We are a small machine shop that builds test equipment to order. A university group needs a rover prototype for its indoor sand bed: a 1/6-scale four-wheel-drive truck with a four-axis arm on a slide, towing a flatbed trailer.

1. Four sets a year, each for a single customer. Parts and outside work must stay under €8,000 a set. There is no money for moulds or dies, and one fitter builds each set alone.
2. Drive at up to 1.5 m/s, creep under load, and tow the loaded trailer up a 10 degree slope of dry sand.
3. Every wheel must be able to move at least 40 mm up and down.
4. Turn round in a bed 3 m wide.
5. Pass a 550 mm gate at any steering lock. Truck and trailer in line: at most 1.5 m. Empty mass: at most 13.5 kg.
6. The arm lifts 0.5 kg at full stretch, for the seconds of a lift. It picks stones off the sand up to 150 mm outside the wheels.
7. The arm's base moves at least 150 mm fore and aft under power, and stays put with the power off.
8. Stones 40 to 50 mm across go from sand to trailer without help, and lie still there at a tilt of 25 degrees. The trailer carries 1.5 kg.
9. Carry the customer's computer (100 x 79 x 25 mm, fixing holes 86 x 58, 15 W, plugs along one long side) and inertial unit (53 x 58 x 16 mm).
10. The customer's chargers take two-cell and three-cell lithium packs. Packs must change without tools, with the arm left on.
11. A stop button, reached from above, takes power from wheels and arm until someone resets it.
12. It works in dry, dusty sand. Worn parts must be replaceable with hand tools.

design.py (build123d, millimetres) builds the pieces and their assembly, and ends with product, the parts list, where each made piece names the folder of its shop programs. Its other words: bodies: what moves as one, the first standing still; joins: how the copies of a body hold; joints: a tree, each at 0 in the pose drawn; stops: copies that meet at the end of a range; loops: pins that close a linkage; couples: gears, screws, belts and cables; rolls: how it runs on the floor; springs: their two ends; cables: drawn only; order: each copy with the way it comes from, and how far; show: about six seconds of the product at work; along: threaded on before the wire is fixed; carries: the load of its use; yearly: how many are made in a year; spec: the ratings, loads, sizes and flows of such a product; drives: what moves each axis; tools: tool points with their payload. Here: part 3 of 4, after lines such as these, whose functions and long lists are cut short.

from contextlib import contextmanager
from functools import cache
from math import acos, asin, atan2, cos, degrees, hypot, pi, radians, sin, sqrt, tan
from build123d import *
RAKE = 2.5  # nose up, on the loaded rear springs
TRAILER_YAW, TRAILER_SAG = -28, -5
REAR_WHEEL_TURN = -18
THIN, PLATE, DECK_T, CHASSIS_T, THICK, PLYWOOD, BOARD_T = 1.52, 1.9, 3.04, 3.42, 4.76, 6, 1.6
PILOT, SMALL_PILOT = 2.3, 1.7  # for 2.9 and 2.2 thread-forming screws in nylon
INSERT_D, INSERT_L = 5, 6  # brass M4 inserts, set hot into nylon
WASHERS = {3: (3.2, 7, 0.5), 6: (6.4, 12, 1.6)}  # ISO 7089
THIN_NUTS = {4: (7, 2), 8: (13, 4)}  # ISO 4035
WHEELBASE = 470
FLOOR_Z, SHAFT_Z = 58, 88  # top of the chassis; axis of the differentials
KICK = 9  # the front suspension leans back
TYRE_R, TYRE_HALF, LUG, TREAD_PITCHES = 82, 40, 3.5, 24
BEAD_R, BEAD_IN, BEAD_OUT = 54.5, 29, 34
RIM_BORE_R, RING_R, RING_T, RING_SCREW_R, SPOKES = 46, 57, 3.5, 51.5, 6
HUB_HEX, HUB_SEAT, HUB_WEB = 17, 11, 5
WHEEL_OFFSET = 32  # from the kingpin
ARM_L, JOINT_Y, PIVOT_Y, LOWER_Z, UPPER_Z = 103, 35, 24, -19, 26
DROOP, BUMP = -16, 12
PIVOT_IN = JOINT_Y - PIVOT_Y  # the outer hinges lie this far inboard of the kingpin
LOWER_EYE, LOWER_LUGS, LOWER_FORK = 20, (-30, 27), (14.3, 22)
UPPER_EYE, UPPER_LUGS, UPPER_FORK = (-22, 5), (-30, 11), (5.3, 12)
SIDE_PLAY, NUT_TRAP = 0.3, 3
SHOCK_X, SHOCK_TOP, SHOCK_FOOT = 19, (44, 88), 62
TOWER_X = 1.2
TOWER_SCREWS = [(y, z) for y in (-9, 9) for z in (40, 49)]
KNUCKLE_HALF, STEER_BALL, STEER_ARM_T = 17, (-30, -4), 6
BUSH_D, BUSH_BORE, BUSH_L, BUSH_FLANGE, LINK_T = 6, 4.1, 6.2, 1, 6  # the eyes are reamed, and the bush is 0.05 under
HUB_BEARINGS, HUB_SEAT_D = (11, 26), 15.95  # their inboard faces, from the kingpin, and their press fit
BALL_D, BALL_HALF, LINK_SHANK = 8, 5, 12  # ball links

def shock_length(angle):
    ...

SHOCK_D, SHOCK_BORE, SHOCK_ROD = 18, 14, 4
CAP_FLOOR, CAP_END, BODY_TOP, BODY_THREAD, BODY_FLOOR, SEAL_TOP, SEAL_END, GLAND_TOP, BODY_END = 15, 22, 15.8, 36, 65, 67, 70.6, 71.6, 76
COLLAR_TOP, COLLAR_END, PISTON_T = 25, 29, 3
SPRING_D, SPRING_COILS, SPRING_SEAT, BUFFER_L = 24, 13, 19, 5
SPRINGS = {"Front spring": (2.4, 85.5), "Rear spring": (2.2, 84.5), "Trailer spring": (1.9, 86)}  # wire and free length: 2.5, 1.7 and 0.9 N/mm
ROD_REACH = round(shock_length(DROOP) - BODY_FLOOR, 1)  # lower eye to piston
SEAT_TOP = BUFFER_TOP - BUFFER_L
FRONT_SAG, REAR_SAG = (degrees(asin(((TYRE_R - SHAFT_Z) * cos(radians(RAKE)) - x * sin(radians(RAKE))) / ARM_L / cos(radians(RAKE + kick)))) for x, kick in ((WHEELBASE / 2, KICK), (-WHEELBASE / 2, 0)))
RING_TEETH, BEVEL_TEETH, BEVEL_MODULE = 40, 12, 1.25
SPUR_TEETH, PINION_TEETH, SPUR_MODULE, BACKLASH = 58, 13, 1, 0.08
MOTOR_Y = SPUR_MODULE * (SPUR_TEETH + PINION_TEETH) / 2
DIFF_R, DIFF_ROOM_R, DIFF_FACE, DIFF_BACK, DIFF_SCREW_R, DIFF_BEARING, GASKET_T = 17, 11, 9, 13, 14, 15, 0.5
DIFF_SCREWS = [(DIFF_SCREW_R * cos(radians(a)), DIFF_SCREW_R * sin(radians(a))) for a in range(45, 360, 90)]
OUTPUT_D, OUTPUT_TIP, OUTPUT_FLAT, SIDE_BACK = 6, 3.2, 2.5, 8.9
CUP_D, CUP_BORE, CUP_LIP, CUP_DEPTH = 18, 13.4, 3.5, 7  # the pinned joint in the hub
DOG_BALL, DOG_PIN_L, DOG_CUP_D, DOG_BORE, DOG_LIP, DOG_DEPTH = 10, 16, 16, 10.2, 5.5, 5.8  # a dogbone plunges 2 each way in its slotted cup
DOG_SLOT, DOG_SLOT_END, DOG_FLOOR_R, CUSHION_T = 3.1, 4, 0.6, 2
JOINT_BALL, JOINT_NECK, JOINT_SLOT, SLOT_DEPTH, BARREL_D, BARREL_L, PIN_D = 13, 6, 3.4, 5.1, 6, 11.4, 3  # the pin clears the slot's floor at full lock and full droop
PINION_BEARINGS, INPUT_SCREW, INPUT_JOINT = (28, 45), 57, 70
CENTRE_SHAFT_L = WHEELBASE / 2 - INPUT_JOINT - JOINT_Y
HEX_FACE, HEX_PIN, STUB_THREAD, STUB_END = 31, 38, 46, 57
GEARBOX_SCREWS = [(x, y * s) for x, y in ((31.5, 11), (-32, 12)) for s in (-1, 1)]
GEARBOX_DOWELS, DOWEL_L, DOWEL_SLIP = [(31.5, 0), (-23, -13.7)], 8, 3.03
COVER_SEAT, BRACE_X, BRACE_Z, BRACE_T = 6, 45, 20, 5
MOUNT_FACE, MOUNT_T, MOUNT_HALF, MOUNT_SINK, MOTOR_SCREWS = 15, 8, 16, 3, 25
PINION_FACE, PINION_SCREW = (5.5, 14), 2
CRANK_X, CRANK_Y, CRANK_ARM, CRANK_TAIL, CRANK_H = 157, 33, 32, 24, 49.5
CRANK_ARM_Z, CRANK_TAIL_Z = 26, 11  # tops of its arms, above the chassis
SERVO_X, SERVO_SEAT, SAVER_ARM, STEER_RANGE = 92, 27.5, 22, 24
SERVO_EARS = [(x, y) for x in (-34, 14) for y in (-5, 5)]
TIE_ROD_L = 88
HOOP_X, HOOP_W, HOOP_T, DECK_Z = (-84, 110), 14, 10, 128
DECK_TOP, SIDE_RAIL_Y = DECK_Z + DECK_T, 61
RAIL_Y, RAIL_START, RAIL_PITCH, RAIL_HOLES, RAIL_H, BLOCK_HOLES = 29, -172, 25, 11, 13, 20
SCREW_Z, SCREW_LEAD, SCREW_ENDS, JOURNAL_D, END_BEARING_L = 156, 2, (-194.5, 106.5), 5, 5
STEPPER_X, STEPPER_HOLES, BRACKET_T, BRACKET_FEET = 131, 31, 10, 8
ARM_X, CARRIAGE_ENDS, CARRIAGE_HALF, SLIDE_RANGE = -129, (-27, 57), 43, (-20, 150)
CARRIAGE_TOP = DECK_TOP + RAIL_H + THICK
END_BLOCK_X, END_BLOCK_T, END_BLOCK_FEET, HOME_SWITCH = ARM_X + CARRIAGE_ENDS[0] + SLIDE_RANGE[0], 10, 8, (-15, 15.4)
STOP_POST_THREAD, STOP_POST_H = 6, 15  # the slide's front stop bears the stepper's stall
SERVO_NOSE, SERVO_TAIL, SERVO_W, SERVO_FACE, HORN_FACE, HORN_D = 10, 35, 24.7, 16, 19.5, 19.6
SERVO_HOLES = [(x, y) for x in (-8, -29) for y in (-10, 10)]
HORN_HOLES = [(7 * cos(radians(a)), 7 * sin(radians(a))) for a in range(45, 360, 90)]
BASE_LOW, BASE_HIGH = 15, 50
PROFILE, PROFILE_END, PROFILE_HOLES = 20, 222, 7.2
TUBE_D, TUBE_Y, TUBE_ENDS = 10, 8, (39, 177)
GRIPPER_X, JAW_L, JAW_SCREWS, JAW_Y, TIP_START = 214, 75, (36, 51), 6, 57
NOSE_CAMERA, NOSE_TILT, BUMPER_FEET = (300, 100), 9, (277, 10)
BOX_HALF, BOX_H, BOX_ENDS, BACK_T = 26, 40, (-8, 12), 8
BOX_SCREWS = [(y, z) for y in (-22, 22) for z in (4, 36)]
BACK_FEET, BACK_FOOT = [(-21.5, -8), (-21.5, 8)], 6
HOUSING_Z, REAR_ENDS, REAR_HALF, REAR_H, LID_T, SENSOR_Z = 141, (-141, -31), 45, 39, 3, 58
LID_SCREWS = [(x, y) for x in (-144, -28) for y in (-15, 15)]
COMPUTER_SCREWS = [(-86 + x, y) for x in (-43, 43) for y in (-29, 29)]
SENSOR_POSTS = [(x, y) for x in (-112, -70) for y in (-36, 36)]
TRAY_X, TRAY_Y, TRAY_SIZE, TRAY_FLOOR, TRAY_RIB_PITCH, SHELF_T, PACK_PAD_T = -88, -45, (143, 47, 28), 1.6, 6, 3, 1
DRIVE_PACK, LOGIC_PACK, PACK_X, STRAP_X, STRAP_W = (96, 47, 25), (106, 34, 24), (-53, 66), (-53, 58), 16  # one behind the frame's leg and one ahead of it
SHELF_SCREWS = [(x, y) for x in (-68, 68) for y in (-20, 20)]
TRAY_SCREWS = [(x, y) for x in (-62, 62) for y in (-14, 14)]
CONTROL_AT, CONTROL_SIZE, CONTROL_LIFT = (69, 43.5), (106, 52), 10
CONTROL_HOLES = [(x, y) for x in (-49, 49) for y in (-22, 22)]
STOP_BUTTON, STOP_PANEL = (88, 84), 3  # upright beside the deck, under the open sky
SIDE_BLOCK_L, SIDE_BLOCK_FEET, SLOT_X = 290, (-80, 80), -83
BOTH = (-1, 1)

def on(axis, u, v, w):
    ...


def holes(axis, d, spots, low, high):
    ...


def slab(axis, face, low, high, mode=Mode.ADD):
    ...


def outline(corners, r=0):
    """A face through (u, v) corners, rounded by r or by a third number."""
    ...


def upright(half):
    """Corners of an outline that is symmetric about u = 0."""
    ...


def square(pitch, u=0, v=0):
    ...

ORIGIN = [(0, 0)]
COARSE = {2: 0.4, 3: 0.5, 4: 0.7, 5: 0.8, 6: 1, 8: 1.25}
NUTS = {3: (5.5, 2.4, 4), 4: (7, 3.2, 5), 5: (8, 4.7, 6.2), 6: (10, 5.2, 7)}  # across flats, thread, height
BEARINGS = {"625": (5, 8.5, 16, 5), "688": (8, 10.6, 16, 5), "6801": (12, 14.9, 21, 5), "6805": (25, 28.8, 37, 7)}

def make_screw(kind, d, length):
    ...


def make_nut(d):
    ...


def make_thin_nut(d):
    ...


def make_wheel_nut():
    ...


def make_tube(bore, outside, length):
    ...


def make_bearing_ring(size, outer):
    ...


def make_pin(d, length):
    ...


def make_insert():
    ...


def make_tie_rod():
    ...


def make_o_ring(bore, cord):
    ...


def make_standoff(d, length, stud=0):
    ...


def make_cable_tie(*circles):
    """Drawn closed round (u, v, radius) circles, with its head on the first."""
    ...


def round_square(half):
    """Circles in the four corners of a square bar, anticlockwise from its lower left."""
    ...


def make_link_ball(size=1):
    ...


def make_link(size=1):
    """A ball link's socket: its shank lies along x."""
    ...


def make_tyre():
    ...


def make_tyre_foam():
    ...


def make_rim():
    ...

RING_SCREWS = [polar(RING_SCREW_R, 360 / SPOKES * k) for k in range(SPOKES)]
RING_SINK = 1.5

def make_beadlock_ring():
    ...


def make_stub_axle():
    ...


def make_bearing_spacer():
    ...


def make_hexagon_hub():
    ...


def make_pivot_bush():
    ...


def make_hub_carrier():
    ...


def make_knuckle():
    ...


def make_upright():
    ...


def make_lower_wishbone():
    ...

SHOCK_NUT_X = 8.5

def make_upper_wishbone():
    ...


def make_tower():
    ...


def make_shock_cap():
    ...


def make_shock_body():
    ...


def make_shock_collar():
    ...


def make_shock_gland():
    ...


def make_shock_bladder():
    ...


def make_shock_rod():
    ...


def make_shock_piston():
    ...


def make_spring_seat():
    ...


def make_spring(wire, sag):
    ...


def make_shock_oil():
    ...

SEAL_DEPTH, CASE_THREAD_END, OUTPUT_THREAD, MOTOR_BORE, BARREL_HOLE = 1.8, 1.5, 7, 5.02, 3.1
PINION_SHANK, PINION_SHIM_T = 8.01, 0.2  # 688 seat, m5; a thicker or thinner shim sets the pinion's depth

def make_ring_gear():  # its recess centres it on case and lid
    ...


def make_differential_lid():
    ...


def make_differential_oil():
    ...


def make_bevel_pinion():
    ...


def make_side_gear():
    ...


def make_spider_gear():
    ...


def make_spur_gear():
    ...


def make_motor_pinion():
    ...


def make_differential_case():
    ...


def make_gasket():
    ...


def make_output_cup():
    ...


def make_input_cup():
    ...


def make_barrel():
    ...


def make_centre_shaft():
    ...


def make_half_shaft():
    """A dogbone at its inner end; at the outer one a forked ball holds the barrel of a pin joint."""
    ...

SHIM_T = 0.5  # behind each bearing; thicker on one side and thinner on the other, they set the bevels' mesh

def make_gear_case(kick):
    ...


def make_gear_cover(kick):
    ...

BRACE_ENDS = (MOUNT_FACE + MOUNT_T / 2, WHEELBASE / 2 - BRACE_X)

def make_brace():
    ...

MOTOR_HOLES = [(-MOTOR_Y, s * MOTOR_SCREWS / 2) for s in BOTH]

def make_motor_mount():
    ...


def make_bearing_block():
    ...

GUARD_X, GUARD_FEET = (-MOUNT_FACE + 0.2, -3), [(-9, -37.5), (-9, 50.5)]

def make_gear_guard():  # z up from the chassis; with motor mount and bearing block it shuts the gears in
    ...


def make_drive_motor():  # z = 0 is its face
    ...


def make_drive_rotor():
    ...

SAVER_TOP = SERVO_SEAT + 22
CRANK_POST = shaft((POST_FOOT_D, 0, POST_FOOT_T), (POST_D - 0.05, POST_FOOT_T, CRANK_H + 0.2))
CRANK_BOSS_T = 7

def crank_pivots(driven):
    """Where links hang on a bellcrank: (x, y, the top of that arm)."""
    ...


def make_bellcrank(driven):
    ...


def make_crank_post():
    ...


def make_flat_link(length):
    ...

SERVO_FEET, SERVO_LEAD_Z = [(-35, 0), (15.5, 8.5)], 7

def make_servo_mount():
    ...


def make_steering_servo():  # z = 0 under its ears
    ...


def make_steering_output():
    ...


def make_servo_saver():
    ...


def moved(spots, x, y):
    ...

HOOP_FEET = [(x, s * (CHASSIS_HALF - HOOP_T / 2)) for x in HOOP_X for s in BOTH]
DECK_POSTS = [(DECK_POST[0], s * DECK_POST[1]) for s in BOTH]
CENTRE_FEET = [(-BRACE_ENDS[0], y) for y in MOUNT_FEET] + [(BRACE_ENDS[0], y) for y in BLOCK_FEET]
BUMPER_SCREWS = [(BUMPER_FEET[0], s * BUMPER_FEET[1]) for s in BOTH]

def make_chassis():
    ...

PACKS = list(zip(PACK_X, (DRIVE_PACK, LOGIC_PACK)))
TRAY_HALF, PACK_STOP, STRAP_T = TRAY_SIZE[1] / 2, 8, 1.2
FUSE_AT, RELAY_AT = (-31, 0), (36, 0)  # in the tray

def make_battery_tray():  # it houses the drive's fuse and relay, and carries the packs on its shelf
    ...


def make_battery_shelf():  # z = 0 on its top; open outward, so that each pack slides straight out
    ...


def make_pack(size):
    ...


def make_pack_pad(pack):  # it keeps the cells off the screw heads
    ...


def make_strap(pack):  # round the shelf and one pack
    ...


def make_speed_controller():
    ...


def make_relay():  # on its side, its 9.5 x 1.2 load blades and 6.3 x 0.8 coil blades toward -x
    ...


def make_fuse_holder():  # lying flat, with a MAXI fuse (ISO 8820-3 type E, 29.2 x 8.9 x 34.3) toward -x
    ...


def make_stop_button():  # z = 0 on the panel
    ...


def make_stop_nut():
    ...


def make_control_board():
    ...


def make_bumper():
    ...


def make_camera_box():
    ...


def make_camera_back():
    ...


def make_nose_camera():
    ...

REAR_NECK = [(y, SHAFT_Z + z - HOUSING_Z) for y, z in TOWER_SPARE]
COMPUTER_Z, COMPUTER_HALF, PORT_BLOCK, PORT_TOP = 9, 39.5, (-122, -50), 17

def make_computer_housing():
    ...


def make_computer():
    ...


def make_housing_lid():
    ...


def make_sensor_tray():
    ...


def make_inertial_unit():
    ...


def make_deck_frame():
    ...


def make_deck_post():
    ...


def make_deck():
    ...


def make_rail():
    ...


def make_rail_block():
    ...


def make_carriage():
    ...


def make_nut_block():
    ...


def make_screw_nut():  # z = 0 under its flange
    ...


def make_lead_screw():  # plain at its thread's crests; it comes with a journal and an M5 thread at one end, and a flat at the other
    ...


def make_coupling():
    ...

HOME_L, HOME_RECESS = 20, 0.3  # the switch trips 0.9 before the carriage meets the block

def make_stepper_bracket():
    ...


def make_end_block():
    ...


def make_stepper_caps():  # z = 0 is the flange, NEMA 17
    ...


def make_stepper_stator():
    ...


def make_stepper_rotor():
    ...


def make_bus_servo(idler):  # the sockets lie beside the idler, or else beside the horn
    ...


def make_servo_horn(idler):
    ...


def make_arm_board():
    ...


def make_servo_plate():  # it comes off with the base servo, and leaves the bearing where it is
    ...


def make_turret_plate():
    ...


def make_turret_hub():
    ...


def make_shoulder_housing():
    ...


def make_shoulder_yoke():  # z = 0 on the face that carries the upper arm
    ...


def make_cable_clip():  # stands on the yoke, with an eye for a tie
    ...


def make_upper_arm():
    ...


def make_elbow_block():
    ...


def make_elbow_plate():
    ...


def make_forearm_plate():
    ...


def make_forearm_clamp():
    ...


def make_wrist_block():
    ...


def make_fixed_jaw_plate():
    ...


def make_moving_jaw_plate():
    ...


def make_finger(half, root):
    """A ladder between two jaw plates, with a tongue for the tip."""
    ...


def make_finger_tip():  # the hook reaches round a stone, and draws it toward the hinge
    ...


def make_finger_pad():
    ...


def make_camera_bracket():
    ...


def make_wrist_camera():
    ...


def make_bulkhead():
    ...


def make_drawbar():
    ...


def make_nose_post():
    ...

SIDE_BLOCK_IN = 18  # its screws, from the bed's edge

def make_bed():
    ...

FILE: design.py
def make_side_block():  # y inward from the bed's edge
    with BuildPart() as wall:
        slab("y", outline(upright([(SIDE_BLOCK_L / 2, 0), (SIDE_BLOCK_L / 2, 32, 3)])), 0, 5)
        for x in SIDE_BLOCK_FEET:
            slab("x", outline([(4, 0), (SIDE_BLOCK_IN + 10, 0), (SIDE_BLOCK_IN + 10, 10, 2), (14, 12), (4, 26)]), x - 9, x + 9)
        holes("z", PILOT, [(x, SIDE_BLOCK_IN) for x in SIDE_BLOCK_FEET], 0, 9)
    return wall.part


# The pieces: how each is drawn, and what it is
BLACK, WHITE, BRIGHT, PAINTED, BLACKENED = "black plastic", "white plastic", "aluminium", "black paint", "blackened steel"
ALUMINIUM, SHEET, STEEL = "aluminium 6061-T6", "aluminium 5052-H32", "alloy steel 42CrMo4"
makers, pieces = {}, {}


def made(name, material, finish, maker, *sizes, folder=None, **more):
    makers[name], pieces[name] = (maker, sizes), {"folder": folder or name.lower().replace(" ", "_").replace("-", "_"), "material": material, "finish": finish, **more}


def bought(name, sold_as, maker, *sizes, **more):
    makers[name], pieces[name] = (maker, sizes), {"bought": sold_as, **more}
    return name


def thread(d, start, end, male=False, pitch=None):
    return {"male": male, "d": d, "pitch": pitch or COARSE[d], "from": list(start), "to": list(end)}


def threads(d, spots, start, end):
    return [thread(d, (x, y, start), (x, y, end)) for x, y in spots]


made("Chassis", ALUMINIUM, BRIGHT, make_chassis)
made("Tower", ALUMINIUM, PAINTED, make_tower)
made("Rim", "PA12", BLACK, make_rim)
made("Beadlock ring", "PA12", BLACK, make_beadlock_ring)
made("Stub axle", STEEL, BLACKENED, make_stub_axle)
made("Bearing spacer", ALUMINIUM, BRIGHT, make_bearing_spacer)
made("Hexagon hub", ALUMINIUM, BRIGHT, make_hexagon_hub)
made("Pivot bush", "brass C360", "brass", make_pivot_bush)
made("Hub carrier", "PA12", BLACK, make_hub_carrier)
made("Knuckle", "PA12", BLACK, make_knuckle)
made("Upright", "PA12", BLACK, make_upright)
made("Lower wishbone", "PA12", BLACK, make_lower_wishbone)
made("Upper wishbone", "PA12", BLACK, make_upper_wishbone)
made("Shock cap", ALUMINIUM, BRIGHT, make_shock_cap, threads=[thread(SHOCK_D, (0, 0, -CAP_END), (0, 0, -CAP_FLOOR - 2), pitch=1)])
made("Shock body", ALUMINIUM, BRIGHT, make_shock_body, threads=[thread(SHOCK_D, (0, 0, -BODY_TOP), (0, 0, -BODY_THREAD), True, 1)])
made("Shock collar", ALUMINIUM, BRIGHT, make_shock_collar, threads=[thread(SHOCK_D, (0, 0, -COLLAR_END), (0, 0, -COLLAR_TOP), pitch=1)])
made("Shock gland", "brass C360", "brass", make_shock_gland)
made("Shock rod", "stainless steel 303", "stainless steel", make_shock_rod)
made("Shock piston", "acetal (POM)", WHITE, make_shock_piston)
made("Spring seat", "acetal (POM)", BLACK, make_spring_seat)
for name, sag in (("Front spring", FRONT_SAG), ("Rear spring", REAR_SAG), ("Trailer spring", TRAILER_SAG)):
    made(name, "spring steel", BLACKENED, make_spring, SPRINGS[name][0], sag)
made("Differential case", ALUMINIUM, BRIGHT, make_differential_case)
made("Differential lid", ALUMINIUM, BRIGHT, make_differential_lid)
made("Gasket", "card", "card", make_gasket)
made("Spur gear", STEEL, BLACKENED, make_spur_gear)
made("Motor pinion", STEEL, BLACKENED, make_motor_pinion)
made("Output cup", STEEL, BLACKENED, make_output_cup)
made("Input cup", STEEL, BLACKENED, make_input_cup)
made("Barrel", STEEL, BLACKENED, make_barrel)
made("Half-shaft", STEEL, BLACKENED, make_half_shaft)
made("Centre shaft", STEEL, BLACKENED, make_centre_shaft)
made("Front gear case", "PA12", BLACK, make_gear_case, KICK)
made("Front gear cover", "PA12", BLACK, make_gear_cover, KICK)
made("Rear gear case", "PA12", BLACK, make_gear_case, 0)
made("Rear gear cover", "PA12", BLACK, make_gear_cover, 0)
made("Brace", "PA12", BLACK, make_brace)
made("Motor mount", ALUMINIUM, BRIGHT, make_motor_mount)
made("Bearing block", ALUMINIUM, BRIGHT, make_bearing_block)
made("Gear guard", "PA12", BLACK, make_gear_guard)
made("Servo bellcrank", "PA12", BLACK, make_bellcrank, True)
made("Idler bellcrank", "PA12", BLACK, make_bellcrank, False)
made("Crank post", "stainless steel 303", "stainless steel", make_crank_post)
made("Drag link", "PA12", BLACK, make_flat_link, CRANK_X - SERVO_X)
made("Steering bar", "PA12", BLACK, make_flat_link, 2 * CRANK_Y)
made("Servo mount", "PA12", BLACK, make_servo_mount)
made("Battery tray", "PA12", BLACK, make_battery_tray)
made("Battery shelf", "PA12", BLACK, make_battery_shelf)
made("Control board", "FR4", "green", make_control_board)
made("Bumper", "PA12", BLACK, make_bumper)

made("Camera box", "PA12", WHITE, make_camera_box)
made("Camera back", "PA12", WHITE, make_camera_back)
made("Computer housing", "PA12", "light grey plastic", make_computer_housing)
made("Housing lid", "PA12", WHITE, make_housing_lid)
made("Sensor tray", "PA12", WHITE, make_sensor_tray)
made("Deck frame", "PA12", WHITE, make_deck_frame)
made("Deck post", ALUMINIUM, BRIGHT, make_deck_post)
made("Deck", ALUMINIUM, BRIGHT, make_deck)
made("Carriage", ALUMINIUM, BRIGHT, make_carriage)
made("Nut block", "PA12", WHITE, make_nut_block)
made("Coupling", ALUMINIUM, BRIGHT, make_coupling)
made("Stepper bracket", ALUMINIUM, PAINTED, make_stepper_bracket)
made("End block", ALUMINIUM, PAINTED, make_end_block)
made("Arm board", "FR4", "blue", make_arm_board)
made("Servo plate", SHEET, PAINTED, make_servo_plate)
made("Turret plate", ALUMINIUM, PAINTED, make_turret_plate)
made("Turret hub", ALUMINIUM, PAINTED, make_turret_hub)
made("Shoulder housing", SHEET, PAINTED, make_shoulder_housing)
made("Shoulder yoke", SHEET, PAINTED, make_shoulder_yoke)
made("Cable clip", "PA12", BLACK, make_cable_clip)
made("Upper arm", "aluminium 6063-T6", PAINTED, make_upper_arm)
made("Elbow block", "PA12", BLACK, make_elbow_block)
made("Elbow plate", SHEET, PAINTED, make_elbow_plate)
made("Forearm plate", SHEET, PAINTED, make_forearm_plate)
made("Forearm clamp", "PA12", BLACK, make_forearm_clamp)
made("Wrist block", "PA12", BLACK, make_wrist_block)
made("Fixed jaw plate", SHEET, PAINTED, make_fixed_jaw_plate)
made("Moving jaw plate", SHEET, PAINTED, make_moving_jaw_plate)
made("Fixed finger", "PA12", BLACK, make_finger, SERVO_FACE, 13)
made("Moving finger", "PA12", BLACK, make_finger, HORN_FACE, JAW_SCREWS[0])
made("Finger tip", "PA12", WHITE, make_finger_tip)
made("Finger pad", "rubber", "black rubber", make_finger_pad)
made("Camera bracket", "PA12", WHITE, make_camera_bracket)
made("Trailer bulkhead", "PA12", BLACK, make_bulkhead)
made("Drawbar", ALUMINIUM, PAINTED, make_drawbar)
made("Nose post", "PA12", BLACK, make_nose_post)
made("Trailer bed", "plywood", "plywood", make_bed)
made("Right side block", "PA12", "orange plastic", make_side_block, folder="side_block")
made("Left side block", "PA12", WHITE, make_side_block, folder="side_block")

TYRE, MOTOR, SERVO = "model truck tyre 164 x 80 with foam insert", "brushless inrunner motor 42 x 70 with Hall sensors, 1300 rpm/V, 7.4 V 60 A", "hobby servo standard, metal gears, 6 V 2.5 A, 2.45 N m"
STEPPER, RAIL, SCREW = "NEMA stepper motor 17, 42 x 40, D shaft 5, 0.42 N m, 1.5 A", "profile rail and carriage miniature 12, long, 275 long, 3.72 kN", "lead screw Tr8 x 2 with flanged brass nut, ends machined: journal 5 with M5, and a drive flat"
BUS_SERVO, BALL_LINK, HITCH = "serial bus servo 12 V 2.7 A, 345:1, 12-bit magnetic encoder, 2.9 N m", "ball link M4, bore 3", "rod end M8, male, with wide-angle ball, bore 6"
bought("Tyre", TYRE, make_tyre, material="rubber NR", finish="black rubber", grams=295)
bought("Tyre foam", TYRE, make_tyre_foam, material="foam", finish="grey foam", grams=25)
bought("Wheel nut", "serrated flange nut M8, class 8, zinc plated, DIN 6923", make_wheel_nut, material="steel", finish="zinc steel", grams=7.9, threads=threads(8, ORIGIN, 0, 8))
bought("Ball link", BALL_LINK, make_link, material="PA6", finish=BLACK, grams=0.6, threads=[thread(4, (LINK_SHANK, 0, 0), (5, 0, 0))])
bought("Link ball", BALL_LINK, make_link_ball, material="steel", finish="chrome", grams=1.7)
bought("Hitch eye", HITCH, make_link, 2, material="steel", finish="zinc steel", grams=35, threads=[thread(8, (2 * LINK_SHANK, 0, 0), (2 * LINK_SHANK + 16, 0, 0), True)])
bought("Hitch ball", HITCH, make_link_ball, 2, material="steel", finish="chrome", grams=14)
bought("Tie rod", f"ROD M4x{TIE_ROD_L}", make_tie_rod)
bought("Shock spacer", "spacer sleeve 3.2 x 7 x 8", make_tube, 3.2, 7, 8, material="aluminium", finish=PAINTED, grams=0.7)
bought("Shock bladder", "shock bladder 17", make_shock_bladder, material="rubber NBR", finish="black rubber", grams=0.3)
bought("Rod seal", "ORING 4x1.5", make_o_ring, 4, 1.5, material="rubber NBR")
bought("Output seal", "ORING 6x1.5", make_o_ring, 6, 1.5, material="rubber NBR")
bought("Bump stop", f"rubber bump stop {SHOCK_ROD} x 12 x {BUFFER_L}", make_tube, SHOCK_ROD, 12, BUFFER_L, material="rubber NBR", finish="black rubber", grams=0.6)
bought("Shock oil", "silicone shock oil, 500 cSt, 6 ml", make_shock_oil, material="silicone", finish="clear", grams=5.8)
bought("Differential oil", "silicone differential oil, 500000 cSt, 4 ml", make_differential_oil, material="silicone", finish="clear", grams=3.9)
for name, length in (("Joint pin", CUP_D), ("Drive pin", DOG_PIN_L)):
    bought(name, f"hardened dowel pin 3 m6 x {length}, steel, ISO 8734", make_pin, PIN_D, length, material="hardened steel, 60 HRC", finish="ground steel", grams=round(0.0555 * length, 2))
bought("Cup cushion", f"foam cushion for drive cups, {DOG_BALL} x {CUSHION_T}", make_pin, DOG_BALL, CUSHION_T, material="foam", finish="grey foam", grams=0.02)
bought("Gearbox dowel", f"ISO2338 3x{DOWEL_L}", make_pin, PIN_D, DOWEL_L)
bought("Insert M4", f"INSERT M4x{INSERT_L}", make_insert)
bought("Crank washer", "large washer 4.3 x 12 x 1, stainless, ISO 7093", make_tube, 4.3, 12, 1, material="stainless steel", finish="stainless steel", grams=0.8)
bought("Pinion shim", f"shim ring 8 x 10 x {PINION_SHIM_T}, steel", make_tube, 8.05, 10, PINION_SHIM_T, material="steel", finish="steel", grams=0.04)
bought("Screw shim", f"shim ring 5 x 8 x {SHIM_T}, steel", make_tube, 5.05, 8, SHIM_T, material="steel", finish="steel", grams=0.12)
bought("Hub pin", "ISO2338 3x16", make_pin, PIN_D, 16)
bought("Spider pin", "ISO2338 3x12", make_pin, PIN_D, 12)
bought("Mesh shim", f"shim ring 15 x 21 x {SHIM_T}, steel, DIN 988", make_tube, 15, 21, SHIM_T, material="steel", finish="steel", grams=0.67)
bought("Ring gear", "bevel ring gear for model trucks, module 1.25, 40 teeth, hardened, recess 34, four holes on 28", make_ring_gear, material="hardened steel", finish=BLACKENED, grams=58)
bought("Bevel pinion", "bevel pinion for model trucks, module 1.25, 12 teeth, hardened, ground shank 8 with a flat", make_bevel_pinion, material="hardened steel", finish=BLACKENED, grams=23)
bought("Side gear", "bevel gear, module 1, 16 teeth, hardened, D bore 6", make_side_gear, material="hardened steel", finish="steel", grams=5.5)
bought("Spider gear", "bevel gear, module 1, 10 teeth, hardened, bore 3", make_spider_gear, material="hardened steel", finish="steel", grams=2)
bought("Drive motor", MOTOR, make_drive_motor, material="aluminium", finish=PAINTED, grams=290, threads=threads(3, [(0, y) for _, y in MOTOR_HOLES], 0, 6))
bought("Drive rotor", MOTOR, make_drive_rotor, material="steel", finish="ground steel", grams=120)
bought("Steering servo", SERVO, make_steering_servo, material="PA6-GF30", finish=BLACK, grams=62)
bought("Steering output", SERVO, make_steering_output, material="steel", finish="steel", grams=3, threads=threads(3, ORIGIN, 15.4, 9))
bought("Servo saver", "sprung servo saver with aluminium arm, 25 teeth, 22 long, tapped M4", make_servo_saver, material="aluminium", finish=PAINTED, grams=10,
       threads=threads(4, [(0, -SAVER_ARM)], SAVER_TOP - SERVO_SEAT, SAVER_TOP - SERVO_SEAT - CRANK_BOSS_T))
bought("Drive battery", "lithium polymer short pack 7.4 V 5.2 Ah, 60 A, with protection, thermistor and 5 mm plug sockets", make_pack, DRIVE_PACK, material="lithium polymer", finish="dark grey plastic", grams=225)
bought("Logic battery", "lithium polymer pack 11.1 V 2.2 Ah, 20 A, with protection, thermistor and XT60 plug", make_pack, LOGIC_PACK, material="lithium polymer", finish=BLACK, grams=185)
for name, pack in (("Battery", DRIVE_PACK), ("Logic", LOGIC_PACK)):
    bought(name + " strap", f"hook-and-loop strap {STRAP_W} x 200", make_strap, pack, material="fabric", finish="black fabric", grams=3, flexible=True)
    bought(name + " pad", f"self-adhesive foam pad {pack[0]} x {pack[1]} x {PACK_PAD_T}", make_pack_pad, pack, material="foam", finish="black foam", grams=0.4)
for name, held, leads in (("Post tie", [(0, 0, 3.2)], [(4.8, -2, 2), (4.8, 2, 2)]), ("Frame tie", round_square(HOOP_T / 2), [(7, -2, 2), (7, 2, 2)]), ("Arm tie", round_square(PROFILE / 2), [(11.6, -2, 1.8)])):
    bought(name, "cable tie 2.5 x 100, nylon, 80 N", make_cable_tie, *held[:2], *leads, *held[2:], material="PA6", finish=BLACK, grams=0.3, flexible=True)
bought("Speed controller", "brushless speed controller 7.4 V 120 A with Hall input, speed governor, tacho output and 6 V 5 A regulator", make_speed_controller, material="aluminium", finish=PAINTED, grams=130)
bought("Drive relay", "power relay 80 A with 9.5 mm load blades, coil 12 V", make_relay, material="PA6-GF30", finish=BLACK, grams=40)
bought("Drive fuse", "MAXI blade fuse 70 A in its holder", make_fuse_holder, material="PA6", finish=BLACK, grams=32)
bought("Stop button", "latching stop button 16 mm, mushroom head 30, twist release, 1 NC, 24 V 3 A", make_stop_button, material="PA6", finish="red plastic", grams=16, threads=[thread(16, (0, 0, 0), (0, 0, -10), True, 1)])
bought("Stop button nut", "panel nut M16 x 1", make_stop_nut, material="brass", finish="nickel", grams=3, threads=[thread(16, (0, 0, 0), (0, 0, 4), pitch=1)])
bought("Nose camera", "USB camera module 25 x 16, 5 V 1 W", make_nose_camera, material="FR4", finish=BLACK, grams=6)
bought("Wrist camera", "USB camera board 38 x 38 with M12 lens, 5 V 1 W", make_wrist_camera, material="FR4", finish=BLACK, grams=16)
bought("Computer", "graphics computer module on its carrier, with heat sink and fan, 9 to 19 V 15 W", make_computer, material="aluminium", finish=PAINTED, grams=175)
bought("Inertial unit", "inertial and satellite position unit, USB 5 V 1 W", make_inertial_unit, material="aluminium", finish="blue paint", grams=70)
bought("Rail", RAIL, make_rail, material="bearing steel", finish="ground steel", grams=179)
bought("Rail block", RAIL, make_rail_block, material="bearing steel", finish="ground steel", grams=54, threads=threads(3, square(BLOCK_HOLES), RAIL_H, RAIL_H - 3.5))
bought("Lead screw", SCREW, make_lead_screw, material="stainless steel 304", finish="stainless steel", grams=92,
       threads=[thread(JOURNAL_D, (0, 0, SCREW_ENDS[0]), (0, 0, END_BLOCK_X - END_BLOCK_T + 1), True)])
bought("Screw nut", SCREW, make_screw_nut, material="brass", finish="brass", grams=12)
bought("Stepper caps", STEPPER, make_stepper_caps, material="die-cast aluminium", finish=BRIGHT, grams=53, threads=threads(3, square(STEPPER_HOLES), 0, 4.5))
bought("Stepper stator", STEPPER, make_stepper_stator, material="laminated steel", finish=PAINTED, grams=182)
bought("Stepper rotor", STEPPER, make_stepper_rotor, material="steel", finish="ground steel", grams=45)
bought("Home switch", "inductive proximity switch, smooth barrel 4 x 20, NPN, 10 to 30 V, long range: 2.5 on steel, 1.2 on aluminium", make_pin, 4, HOME_L, material="stainless steel", finish="stainless steel", grams=2)
for name, idler in (("Bus servo", False), ("Idler servo", True)):
    sides = BOTH if idler else (1,)
    sold_as = BUS_SERVO + (", with idler" if idler else ", sockets on the output side")
    bought(name, sold_as, make_bus_servo, idler, material="PA6-GF30", finish=BLACK, grams=55, threads=[t for s in BOTH for t in threads(2, SERVO_HOLES, s * SERVO_FACE, s * (SERVO_FACE - 4.5))])
    bought(name + " horn", sold_as, make_servo_horn, idler, material="aluminium", finish=BRIGHT, grams=4 + 3 * idler, threads=[t for s in sides for t in threads(3, HORN_HOLES, s * HORN_FACE, s * (SERVO_FACE + 0.2))])
bought("Forearm tube", f"carbon fibre tube 10 x 8, cut to {TUBE_ENDS[1] - TUBE_ENDS[0]}", make_tube, 8, TUBE_D, TUBE_ENDS[1] - TUBE_ENDS[0], material="carbon fibre", finish=BLACK, grams=6)
STANDOFF_GRAMS = {3: 0.19, 6: 0.56}  # for each mm of length
for name, d, length, stud, finish in (("Board standoff", 3, CONTROL_LIFT, 0, "brass"), ("Stop post", STOP_POST_THREAD, STOP_POST_H, 0, "brass"), ("Base standoff", 3, BASE_LOW, 6, "nickel"), ("Base post", 3, BASE_HIGH, 0, "nickel")):
    top = [thread(d, (0, 0, length), (0, 0, length + stud), True)] if stud else threads(d, ORIGIN, length, length - min(8, length / 2))
    bought(name, f"hexagon standoff M{d} x {length}" + f" + {stud}" * bool(stud), make_standoff, d, length, stud, material="brass", finish=finish, grams=round(STANDOFF_GRAMS[d] * length, 1), threads=threads(d, ORIGIN, 0, min(8, length / 2)) + top)
for size in BEARINGS:
    bought(f"Bearing {size} inner ring", f"BEARING {size}-2RS", make_bearing_ring, size, False)
    bought(f"Bearing {size} outer ring", f"BEARING {size}-2RS", make_bearing_ring, size, True)
for d in NUTS:
    bought(f"Lock nut M{d}", f"ISO10511 M{d}", make_nut, d)
for d in THIN_NUTS:
    bought(f"Thin nut M{d}", f"ISO4035 M{d}", make_thin_nut, d)
for d in WASHERS:
    bought(f"Washer M{d}", f"ISO7089 M{d}", make_tube, *WASHERS[d])

SCREW_KINDS = {"Cap": "ISO4762", "Button": "ISO7380", "Countersunk": "ISO10642", "Pan": "ISO7045", "Set": "ISO4026", "Tapping": "TAPPING"}


def screw(kind, d, length):
    # Screws into tapped metal go in with medium thread-locking compound
    if kind == "Forming":
        return bought(f"Forming screw {d}x{length}", f"countersunk thread-forming screw for plastics {d} x {length}, hexagon socket", make_screw, "ISO10642", d, length,
                      material="steel", finish=BLACKENED, grams=round(0.055 * length + 0.15, 2), threads=[thread(d, (0, 0, -1.86), (0, 0, -length), True, -1.3)])
    size = f"{'M' * (kind != 'Tapping')}{d}x{length}"
    return bought(f"{kind} screw {size}", f"{SCREW_KINDS[kind]} {size}", make_screw, SCREW_KINDS[kind], d, length)


# Where each copy stands, which body it belongs to, and when it goes in
places, bodies, joins, joints, loops, couples, springs, stops = {}, {"frame": []}, [], [], [], [], [], []
order = []
benches = [order]
X, Y, Z = (1, 0, 0), (0, 1, 0), (0, 0, 1)
BACK, RIGHT, DOWN = (-1, 0, 0), (0, -1, 0), (0, 0, -1)
FLIP = Rot(180, 0, 0)


def point(frame, *at):
    return [round(v, 9) for v in (frame * Pos(*at or (0, 0, 0))).position]


def heading(frame, way):
    return [round(v, 12) for v in (frame * Pos(*way)).position - frame.position]


def facing(at, z, x=None):
    return Plane(origin=at, z_dir=z, x_dir=x).location


def spots(frame, axis, where, level, way=1):
    """Places on one face, their z along the axis or against it."""
    return [frame * facing(on(axis, u, v, level), on(axis, 0, 0, way)) for u, v in where]


def copy(name, place, body):
    places.setdefault(name, []).append(place)
    bodies.setdefault(body, []).append(label := f"{name}-{len(places[name])}")
    return label


def step(labels, frame, way, travel):
    benches[-1].append({"put": labels, "from": heading(frame, way), "travel": travel} if benches[-1] else {"put": labels})
    return labels


def put(name, place, body="frame", way=Z, travel=40):
    """One copy, or a list of them, brought in along way, which is in the piece's own axes."""
    several = place if isinstance(place, list) else [place]
    labels = step([copy(name, p, body) for p in several], several[0], way, travel)
    return labels if isinstance(place, list) else labels[0]


def unit(parts, way=Z, travel=40):
    """The parts of one bought unit: (name, place, body)."""
    return step([copy(*part) for part in parts], parts[0][1], way, travel)


def drive_in(kind, d, length, place, body="frame"):
    return put(screw(kind, d, length), place, body, travel=length + 3)


def on_washers(kind, d, length, seats, body="frame"):
    """Screws whose washers lie on these seats."""
    put(f"Washer M{d}", seats, body, travel=5)
    drive_in(kind, d, length, [seat * Pos(0, 0, WASHERS[d][2]) for seat in seats], body)


def bearing(size, place, inner, outer, way=Z, travel=20):
    return unit([(f"Bearing {size} inner ring", place, inner), (f"Bearing {size} outer ring", place, outer)], way, travel)


@contextmanager
def aside(name, frame, way, travel):
    """What is put inside is built on the bench, and then goes in as one."""
    benches.append([])
    yield
    order.append({"group": name, "steps": benches.pop()})
    step(["@" + name], frame, way, travel)


def pour(name, place, body):
    benches[-1].append({"put": [copy(name, place, body)], "in_place": "poured"})


def join(a, b, how="press"):
    joins.append([a, b, how])


def tie_round(holder, name, place, body="frame"):
    benches[-1].append({"put": [band := copy(name, place, body)], "in_place": "wound"})
    join(band, holder, "tie")
    return band


def joint(name, parent, body, frame, axis, kind="hinge", **more):
    joints.append({"name": name, "type": kind, "on": parent, "moves": body, "at": point(frame), "axis": heading(frame, axis), **more})


def loop(a, b, frame, axis, **more):
    loops.append({"between": [a, b], "at": point(frame), "axis": heading(frame, axis), **more})


def differential(name, frame, gear, body):
    """The gear is at +z: the spur is its own lid, a ring gear lies over one. Gives the gear and both bearings' outer rings."""
    def half(shell, side):
        inner, outer = bearing("6801", side * Pos(0, 0, DIFF_BEARING), body, "frame")
        join(shell, inner)
        if gear == "Ring gear":
            put("Mesh shim", side * Pos(0, 0, DIFF_BEARING + 5), travel=5)
        put("Output cup", side, body, travel=25)
        put("Output seal", side * Pos(0, 0, DIFF_FACE + SEAL_DEPTH / 2), body, DOWN, 25)
        put("Side gear", side, body, DOWN, 25)
        on_washers("Button", 3, 6, [side * Pos(0, 0, OUTPUT_TIP) * FLIP], body)
        return outer

    case = put("Differential case", frame, body)
    far = half(case, frame * FLIP)
    for angle in range(0, 360, 90):
        radial = frame * Rot(0, 0, angle) * Rot(0, 90, 0)
        put("Spider gear", radial, body, BACK, 20)
        join(case, put("Spider pin", radial * Pos(0, 0, DIFF_R - 12.2), body, travel=14))
    pour("Differential oil", frame, body)
    put("Gasket", frame * Pos(0, 0, DIFF_FACE - GASKET_T), body, travel=10)
    with aside(name + " lid", frame, Z, 20):
        lid = put("Differential lid", frame, body) if gear == "Ring gear" else None
        wheel = put(gear, frame, body, travel=18)
        near = half(lid or wheel, frame)
    drive_in("Button", 3, 10, spots(frame, "z", DIFF_SCREWS, DIFF_BACK), body)
    return wheel, (near, far)


def drive_pin(bone, ball, body):
    join(bone, put("Drive pin", ball * facing((0, -DOG_PIN_L / 2, 0), Y), body, travel=15))


def half_shaft(name, start, axle, wheel):
    """Shaft, barrel and stub axle are greased and pinned on the bench, in a vee block, and go into the hub as one."""
    bone, barrel = f"{name} half-shaft", f"{name} barrel"
    along, pin = (axle.position - Vector(start)).normalized(), heading(axle, X)
    across = along.cross(Vector(pin))
    inner, outer = facing(start, along, across.cross(along)), facing(axle.position, across, pin)
    with aside(bone, axle, DOWN, 80):
        drive_pin(put("Half-shaft", inner, bone), inner, bone)
        put("Barrel", outer, barrel, travel=14)
        stub = put("Stub axle", axle, wheel, travel=15)
        join(stub, put("Joint pin", outer * facing((-CUP_D / 2, 0, 0), X), wheel, travel=19))
    return stub, inner, outer


def hinge_bolt(frame, head, nut, length, body):
    """An M4 bolt along x, from its head's face to its nut's; on a hinge the lock nut is only run up, so that the side play stays."""
    drive_in("Cap", 4, length, frame * facing((head, 0, 0), X), body)
    put("Lock nut M4", frame * facing((nut, 0, 0), BACK, Y), body, travel=8)


def inserts(boss, seats, body):
    for seat in seats:
        join(boss, put("Insert M4", seat, body, travel=8))


def pivot(frame, body):
    """A bush screwed down on a metal thread."""
    put("Pivot bush", frame, body, travel=10)
    drive_in("Button", 4, 12, frame * Pos(0, 0, BUSH_L + BUSH_FLANGE), body)


def shock(name, module, side, sag, spring, base, wishbone):
    top = Vector(SHOCK_X, side * SHOCK_TOP[0], SHOCK_TOP[1])
    foot = Vector(SHOCK_X, side * (PIVOT_Y + SHOCK_FOOT * cos(radians(sag))), LOWER_Z + SHOCK_FOOT * sin(radians(sag)))
    upper, lower = (module * facing(at, top - foot, X) for at in (top, foot))
    tube, stem = f"{name} shock", f"{name} shock rod"
    with aside(tube, module, Z, 130):
        body = put("Shock body", upper, tube)
        for k in (1, 3):
            put("Rod seal", upper * Pos(0, 0, -SEAL_TOP - k * (SEAL_END - SEAL_TOP) / 4), tube, DOWN, 12)
        join(body, put("Shock gland", upper, tube, DOWN, 8))
        put("Shock collar", upper, tube, travel=16)
        with aside(stem, upper, Z, 110):
            put("Shock rod", lower, stem)
            piston = put("Shock piston", lower, stem, travel=10)
            put("Lock nut M3", lower * Pos(0, 0, ROD_REACH + PISTON_T), stem, travel=8)
        put("Shock oil", upper, tube, travel=30)  # poured to the brim; the bladder pushes out what is too much
        put("Shock bladder", upper, tube, travel=8)
        put("Shock cap", upper, tube, travel=10)
        unit([("Ball link", upper * facing((0, 0, 0), X, DOWN), tube), ("Link ball", upper * Rot(0, 90, 0), base)], BACK, 10)
        coil = put(spring, lower * Pos(0, 0, SPRING_SEAT), tube, DOWN, 100)
        buffer = put("Bump stop", lower * Pos(0, 0, SEAT_TOP), stem, DOWN, 25)
        put("Spring seat", lower, stem, DOWN, 25)
        unit([("Ball link", lower * facing((0, 0, 0), X, Z), stem), ("Link ball", lower * Rot(0, 90, 0), wishbone)], BACK, 10)
    put("Shock spacer", module * facing((TOWER_X + THICK, top.Y, top.Z), X), base, Y, 15)
    drive_in("Cap", 3, 22, module * facing((TOWER_X + THICK + 8 + 2 * BALL_HALF, top.Y, top.Z), X), base)
    springs.append({"copy": coil, "from": [tube, point(upper, 0, 0, -COLLAR_END)], "to": [stem, point(lower, 0, 0, SPRING_SEAT)]})
    joint(f"{name} shock eye", base, tube, upper, X)
    joint(f"{name} shock stroke", tube, stem, lower, Z, "slide", range=[round(shock_length(sag) - shock_length(end), 2) for end in (DROOP, BUMP)])
    loop(stem, wishbone, lower, X)
    stops.extend({"joint": f"{name} suspension", "at": round(end - sag, 2), "between": [part, body]} for end, part in ((DROOP, piston), (BUMP, buffer)))


def corner(name, module, side, sag, spring, base="frame", steered=False, turn=0, driven_by=None):
    """Wishbones, hub, half-shaft and shock of one wheel; driven_by is its differential."""
    lower, upper, carrier, wheel = (f"{name} {part}" for part in ("lower wishbone", "upper wishbone", "hub carrier", "wheel"))
    swing = Rot(sag if side > 0 else 180 - sag, 0, 0)
    low, high = (module * Pos(0, side * PIVOT_Y, z) for z in (LOWER_Z, UPPER_Z))
    centre = module * Pos(0, side * (JOINT_Y + ARM_L * cos(radians(sag))), ARM_L * sin(radians(sag)))
    hub, axle = centre * Rot(0, 0, 90 - 90 * side), centre * Rot(0, turn, 0) * Rot(-90 * side, 0, 0)
    put("Lower wishbone", low * swing, lower, Y, 20)
    hinge_bolt(low, LOWER_LUGS[1], LOWER_LUGS[0] + NUT_TRAP, 60, base)
    put("Upper wishbone", high * swing, upper, Y, 20)
    hinge_bolt(high, UPPER_LUGS[1], UPPER_LUGS[0] + NUT_TRAP, 45, base)
    holder = f"{name} knuckle" if steered else carrier
    kingpin_seats = [hub * end * Pos(0, 0, KNUCKLE_HALF - 0.1) for end in (Rot(0, 0, 0), FLIP)] * steered
    with aside(f"{name} hub", hub, Y, 40):
        housing = put("Knuckle", centre * Rot(90 - 90 * side, 0, 0), holder) if steered else put("Upright", hub, holder)
        inserts(housing, kingpin_seats, holder)
        rings = [bearing("688", axle * Pos(0, 0, HUB_BEARINGS[0]), wheel, holder, DOWN, 35)]
        put("Bearing spacer", axle, wheel, travel=20)
        rings.append(bearing("688", axle * Pos(0, 0, HUB_BEARINGS[1]), wheel, holder))
        for _, ring in rings:
            join(housing, ring)
        if steered:
            put("Hub carrier", hub, carrier, RIGHT, 20)
        for seat in kingpin_seats:
            pivot(seat, holder)
        if driven_by:
            stub, dogbone, barrel = half_shaft(name, point(module, 0, side * JOINT_Y, 0), axle, wheel)
        else:
            stub = put("Stub axle", axle, wheel, DOWN, 80)
        put("Hexagon hub", axle, wheel, travel=30)
        join(stub, put("Hub pin", axle * facing((0, -8, HEX_PIN), Y), wheel, travel=18))
    for z, fork, length, body in ((LOWER_Z, LOWER_FORK, 50, lower), (UPPER_Z, UPPER_FORK, 30, carrier)):
        hinge_bolt(centre * Pos(0, -side * PIVOT_IN, z), fork[1], -fork[1], length, body)
    shock(name, module, side, sag, spring, base, lower)
    put("Lock nut M3", low * swing * facing((SHOCK_NUT_X, SHOCK_FOOT, 0), BACK, Z), lower, BACK if side > 0 else X, 10)
    drive_in("Cap", 3, 25, low * swing * facing((29, SHOCK_FOOT, 0), X), lower)
    travel = [round(end - sag, 2) for end in (DROOP, BUMP)]  # full droop is with the wheel off the ground
    joint(f"{name} suspension", base, lower, low, (side, 0, 0), range=travel, lifted=True)
    joint(f"{name} upper hinge", base, upper, high, (side, 0, 0), range=travel, lifted=True)
    joint(f"{name} lower outer hinge", lower, carrier, centre * Pos(0, -side * PIVOT_IN, LOWER_Z), (-side, 0, 0), range=travel, lifted=True)
    loop(upper, carrier, centre * Pos(0, -side * PIVOT_IN, UPPER_Z), X)
    if steered:
        joint(f"{name} kingpin", carrier, holder, centre, Z)
    joint(wheel, holder, wheel, axle, (0, 0, side * (-1 if name.startswith("rear") else 1)))
    if driven_by:
        bone, outer = f"{name} half-shaft", f"{name} barrel"
        joint(f"{name} dogbone", driven_by, bone, dogbone, Z, "ball", range=[-30, 30])
        loop(driven_by, bone, dogbone * Pos(0, 0.4, 0), Y, type="slot", along=heading(module, Y))  # a point of the pin's axis runs along the cup's slots
        joint(outer, bone, outer, barrel, Z)
        for cheek in BOTH:
            loop(outer, wheel, barrel * Pos(cheek, 0, 0), X)
    axles[wheel] = axle
    return centre


def tower(module, body):
    put("Tower", module * facing((TOWER_X, 0, 0), X, Y), body)
    drive_in("Tapping", 2.9, 13, spots(module, "x", TOWER_SCREWS, TOWER_X + THICK), body)


def mount_wheel(wheel):
    middle = axles[wheel] * Pos(0, 0, WHEEL_OFFSET)
    with aside(wheel, middle, Z, 80):
        rim = put("Rim", middle, wheel)
        tyres[wheel], _ = unit([("Tyre", middle, wheel), ("Tyre foam", middle, wheel)], travel=85)
        join(rim, tyres[wheel], "glue")  # both beads; the ring is the outer flange
        put("Beadlock ring", middle * Pos(0, 0, BEAD_OUT), wheel, travel=15)
        drive_in("Tapping", 2.9, 9.5, spots(middle, "z", RING_SCREWS, BEAD_OUT + RING_T - RING_SINK), wheel)
    put("Wheel nut", middle * Pos(0, 0, HUB_SEAT + HUB_WEB), wheel, travel=30)


axles, tyres = {}, {}
AT_REST = {f"{end} {hand} suspension": 0 for end in ("front", "rear") for hand in ("left", "right")}
CAR = Pos(0, 0, TYRE_R) * Rot(0, -RAKE, 0) * Pos(0, 0, -TYRE_R)
FLOOR = CAR * Pos(0, 0, FLOOR_Z)
SHAFTS = CAR * Pos(0, 0, SHAFT_Z)


def from_below(kind, length, where):
    return drive_in(kind, 3, length, spots(FLOOR, "z", where, -CHASSIS_T, -1))


# Chassis, motor and centre differential
chassis = put("Chassis", FLOOR * Pos(0, 0, -CHASSIS_T))
with aside("centre unit", CAR, Z, 40):
    mount = put("Motor mount", SHAFTS * facing((-MOUNT_FACE, 0, 0), BACK, RIGHT))
    motor_axis = SHAFTS * facing((0, MOTOR_Y, 0), BACK, RIGHT)
    motor_face = motor_axis * Pos(0, 0, MOUNT_FACE + MOUNT_T)
    drive_motor = unit([("Drive motor", motor_face, "frame"), ("Drive rotor", motor_face, "motor rotor")], travel=30)
    drive_in("Cap", 3, 10, spots(motor_axis, "z", [(0, y) for _, y in MOTOR_HOLES], MOUNT_FACE + MOUNT_SINK, -1))
    pinion = put("Motor pinion", motor_axis, "motor rotor", DOWN, 20)
    drive_in("Set", 3, 4, motor_axis * facing((0, 6, PINION_SCREW), Y), "motor rotor")
    with aside("centre differential", CAR, X, 40):
        spur, centre_rings = differential("centre differential", SHAFTS * Rot(0, -90, 0), "Spur gear", "centre shafts")
    join(mount, centre_rings[0])
    join(put("Bearing block", SHAFTS * facing((MOUNT_FACE, 0, 0), X, Y), travel=30), centre_rings[1])
from_below("Countersunk", 10, CENTRE_FEET)
put("Gear guard", FLOOR, travel=65)
from_below("Forming", 12, GUARD_FEET)
joint("centre shafts", "frame", "centre shafts", SHAFTS, X, after={"steering": 0, **AT_REST})
joint("motor", "frame", "motor rotor", motor_axis, DOWN)
couples.append({"follows": "motor", "drive": "centre shafts", "ratio": -SPUR_TEETH / PINION_TEETH, "between": [pinion, spur]})

# Axles
kingpins = {}

for end, way, kick, turn, sag in (("front", 1, KICK, 0, FRONT_SAG), ("rear", -1, 0, -REAR_WHEEL_TURN, REAR_SAG)):
    outward = SHAFTS * Rot(0, 0, 90 - 90 * way)
    box = outward * Pos(WHEELBASE / 2, 0, 0)
    module, nose, carrier = box * Rot(0, -kick, 0), box * Rot(0, -90, 0), f"{end} differential"
    put("Cup cushion", outward * facing((JOINT_Y - DOG_DEPTH, 0, 0), X), "centre shafts", travel=14)  # one at each end keeps the shaft from rattling
    with aside(f"{end} centre shaft", outward, X, 20):
        centre_shaft = put("Centre shaft", first_ball := outward * facing((JOINT_Y, 0, 0), X, Z), "centre shafts")
        for z in (0, CENTRE_SHAFT_L):
            drive_pin(centre_shaft, first_ball * Pos(0, 0, z), "centre shafts")
    with aside(f"{end} gearbox", box, X, 70):
        case = put(f"{end.title()} gear case", box)
        for dowel in put("Gearbox dowel", spots(box, "z", GEARBOX_DOWELS, -DOWEL_L / 2), travel=8):
            join(case, dowel)
        with aside(f"{end} gears", box, Z, 35):
            ring_gear, _ = differential(carrier, module * Rot(0, turn, 0) * Rot(-90, 0, 0), "Ring gear", carrier)
            with aside(f"{end} pinion", nose, Z, 15):
                bevel = put("Bevel pinion", nose, "centre shafts")
                put("Pinion shim", nose * Pos(0, 0, PINION_BEARINGS[0] - PINION_SHIM_T), "centre shafts")
                for x in PINION_BEARINGS:
                    join(bevel, bearing("688", nose * Pos(0, 0, x), "centre shafts", "frame", travel=40)[0])
                put("Input cup", nose, "centre shafts", travel=20)
                put("Cup cushion", nose * Pos(0, 0, INPUT_JOINT - DOG_DEPTH), "centre shafts", travel=14)
                drive_in("Set", 4, 5, nose * facing((0, 8.5, INPUT_SCREW), Y), "centre shafts")
        put(f"{end.title()} gear cover", box, travel=35)
        drive_in("Tapping", 2.9, 16, spots(box, "z", GEARBOX_SCREWS, COVER_SEAT))
    from_below("Forming", 12, [(way * (WHEELBASE / 2 + x), y) for x, y in GEARBOX_SCREWS])
    put("Brace", outward * Pos(0, 0, BRACE_Z), travel=15)
    drive_in("Button", 3, 10, outward * Pos(BRACE_ENDS[0], 0, BRACE_Z + BRACE_T))
    drive_in("Tapping", 2.9, 13, outward * Pos(BRACE_ENDS[1], 0, BRACE_Z + BRACE_T))
    tower(module, "frame")
    joint(carrier, "frame", carrier, SHAFTS * Pos(way * WHEELBASE / 2, 0, 0), Y)
    for side in (1, -1):
        name = f"{end} {'left' if side == way else 'right'}"
        kingpins[name] = corner(name, module, side, sag, f"{end.title()} spring", steered=way > 0, turn=turn, driven_by=carrier)
    couples.append({"follows": carrier, "drive": "centre shafts", "ratio": BEVEL_TEETH / RING_TEETH, "between": [ring_gear, bevel]})

# Steering
servo_base = FLOOR * Pos(SERVO_X, -CRANK_Y, 0)
servo_ears = servo_base * Pos(0, 0, SERVO_SEAT)
put("Servo mount", servo_base)
from_below("Forming", 12, moved(SERVO_FEET, SERVO_X, -CRANK_Y))
steering_servo = unit([("Steering servo", servo_ears, "frame"), ("Steering output", servo_ears, "servo arm")], RIGHT, 25)
drive_in("Tapping", 2.9, 9.5, spots(servo_ears, "z", SERVO_EARS, 2.5))
put("Servo saver", servo_ears, "servo arm", travel=10)
drive_in("Button", 3, 8, servo_ears * Pos(0, 0, 18), "servo arm")
joint("steering", "frame", "servo arm", servo_ears, Z, range=[-STEER_RANGE, STEER_RANGE], after=AT_REST)
for side, hand, piece in ((-1, "right", "Servo bellcrank"), (1, "left", "Idler bellcrank")):
    post, crank, tie, knuckle = FLOOR * Pos(CRANK_X, side * CRANK_Y, 0), f"{hand} bellcrank", f"{hand} tie rod", f"front {hand} knuckle"
    put("Crank post", post)
    drive_in("Button", 4, 12, post * Pos(0, 0, -CHASSIS_T) * FLIP)
    with aside(crank, post, Z, 55):
        inserts(put(piece, post, crank), [post * Pos(*at) for at in crank_pivots(side < 0)], crank)
    put("Crank washer", post_top := post * Pos(0, 0, CRANK_POST[-1][1]), travel=5)
    drive_in("Button", 4, 8, post_top * Pos(0, 0, 1))
    balls = (post * Pos(CRANK_ARM, 0, CRANK_ARM_Z + BALL_HALF), kingpins[f"front {hand}"] * Pos(STEER_BALL[0], side * STEER_BALL[1], STEER_ARM_T / 2 + BALL_HALF))
    along = balls[1].position - balls[0].position
    with aside(tie, CAR, Z, 15):
        put("Tie rod", facing(balls[0].position + along.normalized() * (along.length + TIE_ROD_L) / 2, along), tie)
        for ball, body, toward in zip(balls, (crank, knuckle), (along, -along)):
            put("Thin nut M4", facing(ball.position + toward.normalized() * LINK_SHANK, toward), tie, DOWN, 10)
            unit([("Ball link", facing(ball.position, toward.cross(Vector(heading(ball, Z))).cross(toward), toward), tie), ("Link ball", ball, body)], BACK, 10)
    for ball, body in zip(balls, (crank, knuckle)):
        drive_in("Cap", 3, 20, ball * Pos(0, 0, BALL_HALF), body)
        put("Lock nut M3", ball * Pos(0, 0, -BALL_HALF - STEER_ARM_T) * FLIP, body, travel=5)
    joint(crank, "frame", crank, post, Z)
    joint(tie, crank, tie, facing(balls[0].position, along), Z, "ball", range=[-25, 25])
    loop(tie, knuckle, balls[1], Z, type="ball")
for piece, first, second, lie, owners in (("Steering bar", (CRANK_X - CRANK_TAIL, -CRANK_Y, CRANK_TAIL_Z), (CRANK_X - CRANK_TAIL, CRANK_Y, CRANK_TAIL_Z), 90, ("right bellcrank", "left bellcrank")),
                                          ("Drag link", (SERVO_X, -CRANK_Y - SAVER_ARM, SAVER_TOP), (CRANK_X, -CRANK_Y - SAVER_ARM, SAVER_TOP), 0, ("servo arm", "right bellcrank"))):
    link = piece.lower()
    put(piece, FLOOR * Pos(*first) * Rot(0, 0, lie), link, Y if lie else Z, 12)
    for at, body in zip((first, second), owners):
        pivot(FLOOR * Pos(*at), body)
    joint(link, owners[0], link, FLOOR * Pos(*first), Z)
    loop(link, owners[1], FLOOR * Pos(*second), Z)

# Supply and control
tray = FLOOR * Pos(TRAY_X, TRAY_Y, 0)
battery_tray = put("Battery tray", tray)
drive_in("Button", 3, 5, spots(tray, "z", TRAY_SCREWS, TRAY_FLOOR))
ESC_AT = (-130, 46)
for seat, piece, place in ((chassis, "Speed controller", FLOOR * Pos(*ESC_AT)), (battery_tray, "Drive relay", tray * Pos(*RELAY_AT, TRAY_FLOOR)), (battery_tray, "Drive fuse", tray * Pos(*FUSE_AT, TRAY_FLOOR))):
    join(seat, put(piece, place), "glue")
battery_shelf = put("Battery shelf", shelf := tray * Pos(0, 0, TRAY_SIZE[2] + SHELF_T))
drive_in("Forming", 3, 12, spots(shelf, "z", SHELF_SCREWS, 0))
berths = [shelf * Pos(x, width / 2 - TRAY_HALF, 0) for x, (_, width, _) in PACKS]
for name, berth in zip(("Battery pad", "Logic pad"), berths):
    join(battery_shelf, put(name, berth, travel=15), "glue")
control = FLOOR * Pos(*CONTROL_AT, CONTROL_LIFT)
put("Board standoff", spots(control, "z", CONTROL_HOLES, -CONTROL_LIFT))
from_below("Countersunk", 8, moved(CONTROL_HOLES, *CONTROL_AT))
put("Control board", control)
drive_in("Button", 3, 6, spots(control, "z", CONTROL_HOLES, BOARD_T))

# Bumper and rear housing
nose_camera = CAR * Pos(NOSE_CAMERA[0], 0, NOSE_CAMERA[1]) * Rot(0, -NOSE_TILT, 0)
put("Bumper", FLOOR, way=X)
from_below("Forming", 12, BUMPER_SCREWS)
with aside("nose camera", nose_camera, X, 50):
    join(put("Camera back", nose_camera), put("Nose camera", nose_camera, way=X), "glue")
    put("Camera box", nose_camera, way=X)
    drive_in("Tapping", 2.2, 9.5, spots(nose_camera, "x", BOX_SCREWS, BOX_ENDS[0] - 3.5, -1))
drive_in("Tapping", 2.9, 13, spots(nose_camera, "z", BACK_FEET, BACK_FOOT))
rear = CAR * Pos(-WHEELBASE / 2 - TOWER_X - THICK, 0, HOUSING_Z)
sensors = rear * Pos(0, 0, SENSOR_Z)
put("Computer housing", rear, way=BACK)
drive_in("Tapping", 2.9, 13, spots(rear, "x", REAR_NECK, THICK))
put("Computer", rear * Pos(0, 0, COMPUTER_Z))
drive_in("Tapping", 2.9, 9.5, spots(rear, "z", COMPUTER_SCREWS, COMPUTER_Z + BOARD_T))
put("Housing lid", rear * Pos(0, 0, REAR_H))
drive_in("Tapping", 2.9, 9.5, spots(rear, "z", LID_SCREWS, REAR_H + LID_T))
sensor_tray = put("Sensor tray", sensors)
drive_in("Tapping", 2.9, 9.5, spots(sensors, "z", SENSOR_POSTS, 3))
join(sensor_tray, put("Inertial unit", sensors * Pos(0, 0, 3)), "glue")

# Deck and slide
DECK = CAR * Pos(0, 0, DECK_TOP)
CARRIAGE = CAR * Pos(ARM_X, 0, CARRIAGE_TOP)
SCREW_AXIS = CAR * facing((0, 0, SCREW_Z), X, Y)
with aside("deck frame", CAR, Z, 80):
    deck_frame = put("Deck frame", FLOOR)
    put("Stop button", stop_button := CAR * Pos(*STOP_BUTTON, DECK_Z), travel=30)
    put("Stop button nut", stop_button * Pos(0, 0, -STOP_PANEL) * FLIP, travel=28)
from_below("Forming", 16, HOOP_FEET)
put("Deck post", spots(FLOOR, "z", DECK_POSTS, 0))
from_below("Countersunk", 10, DECK_POSTS)
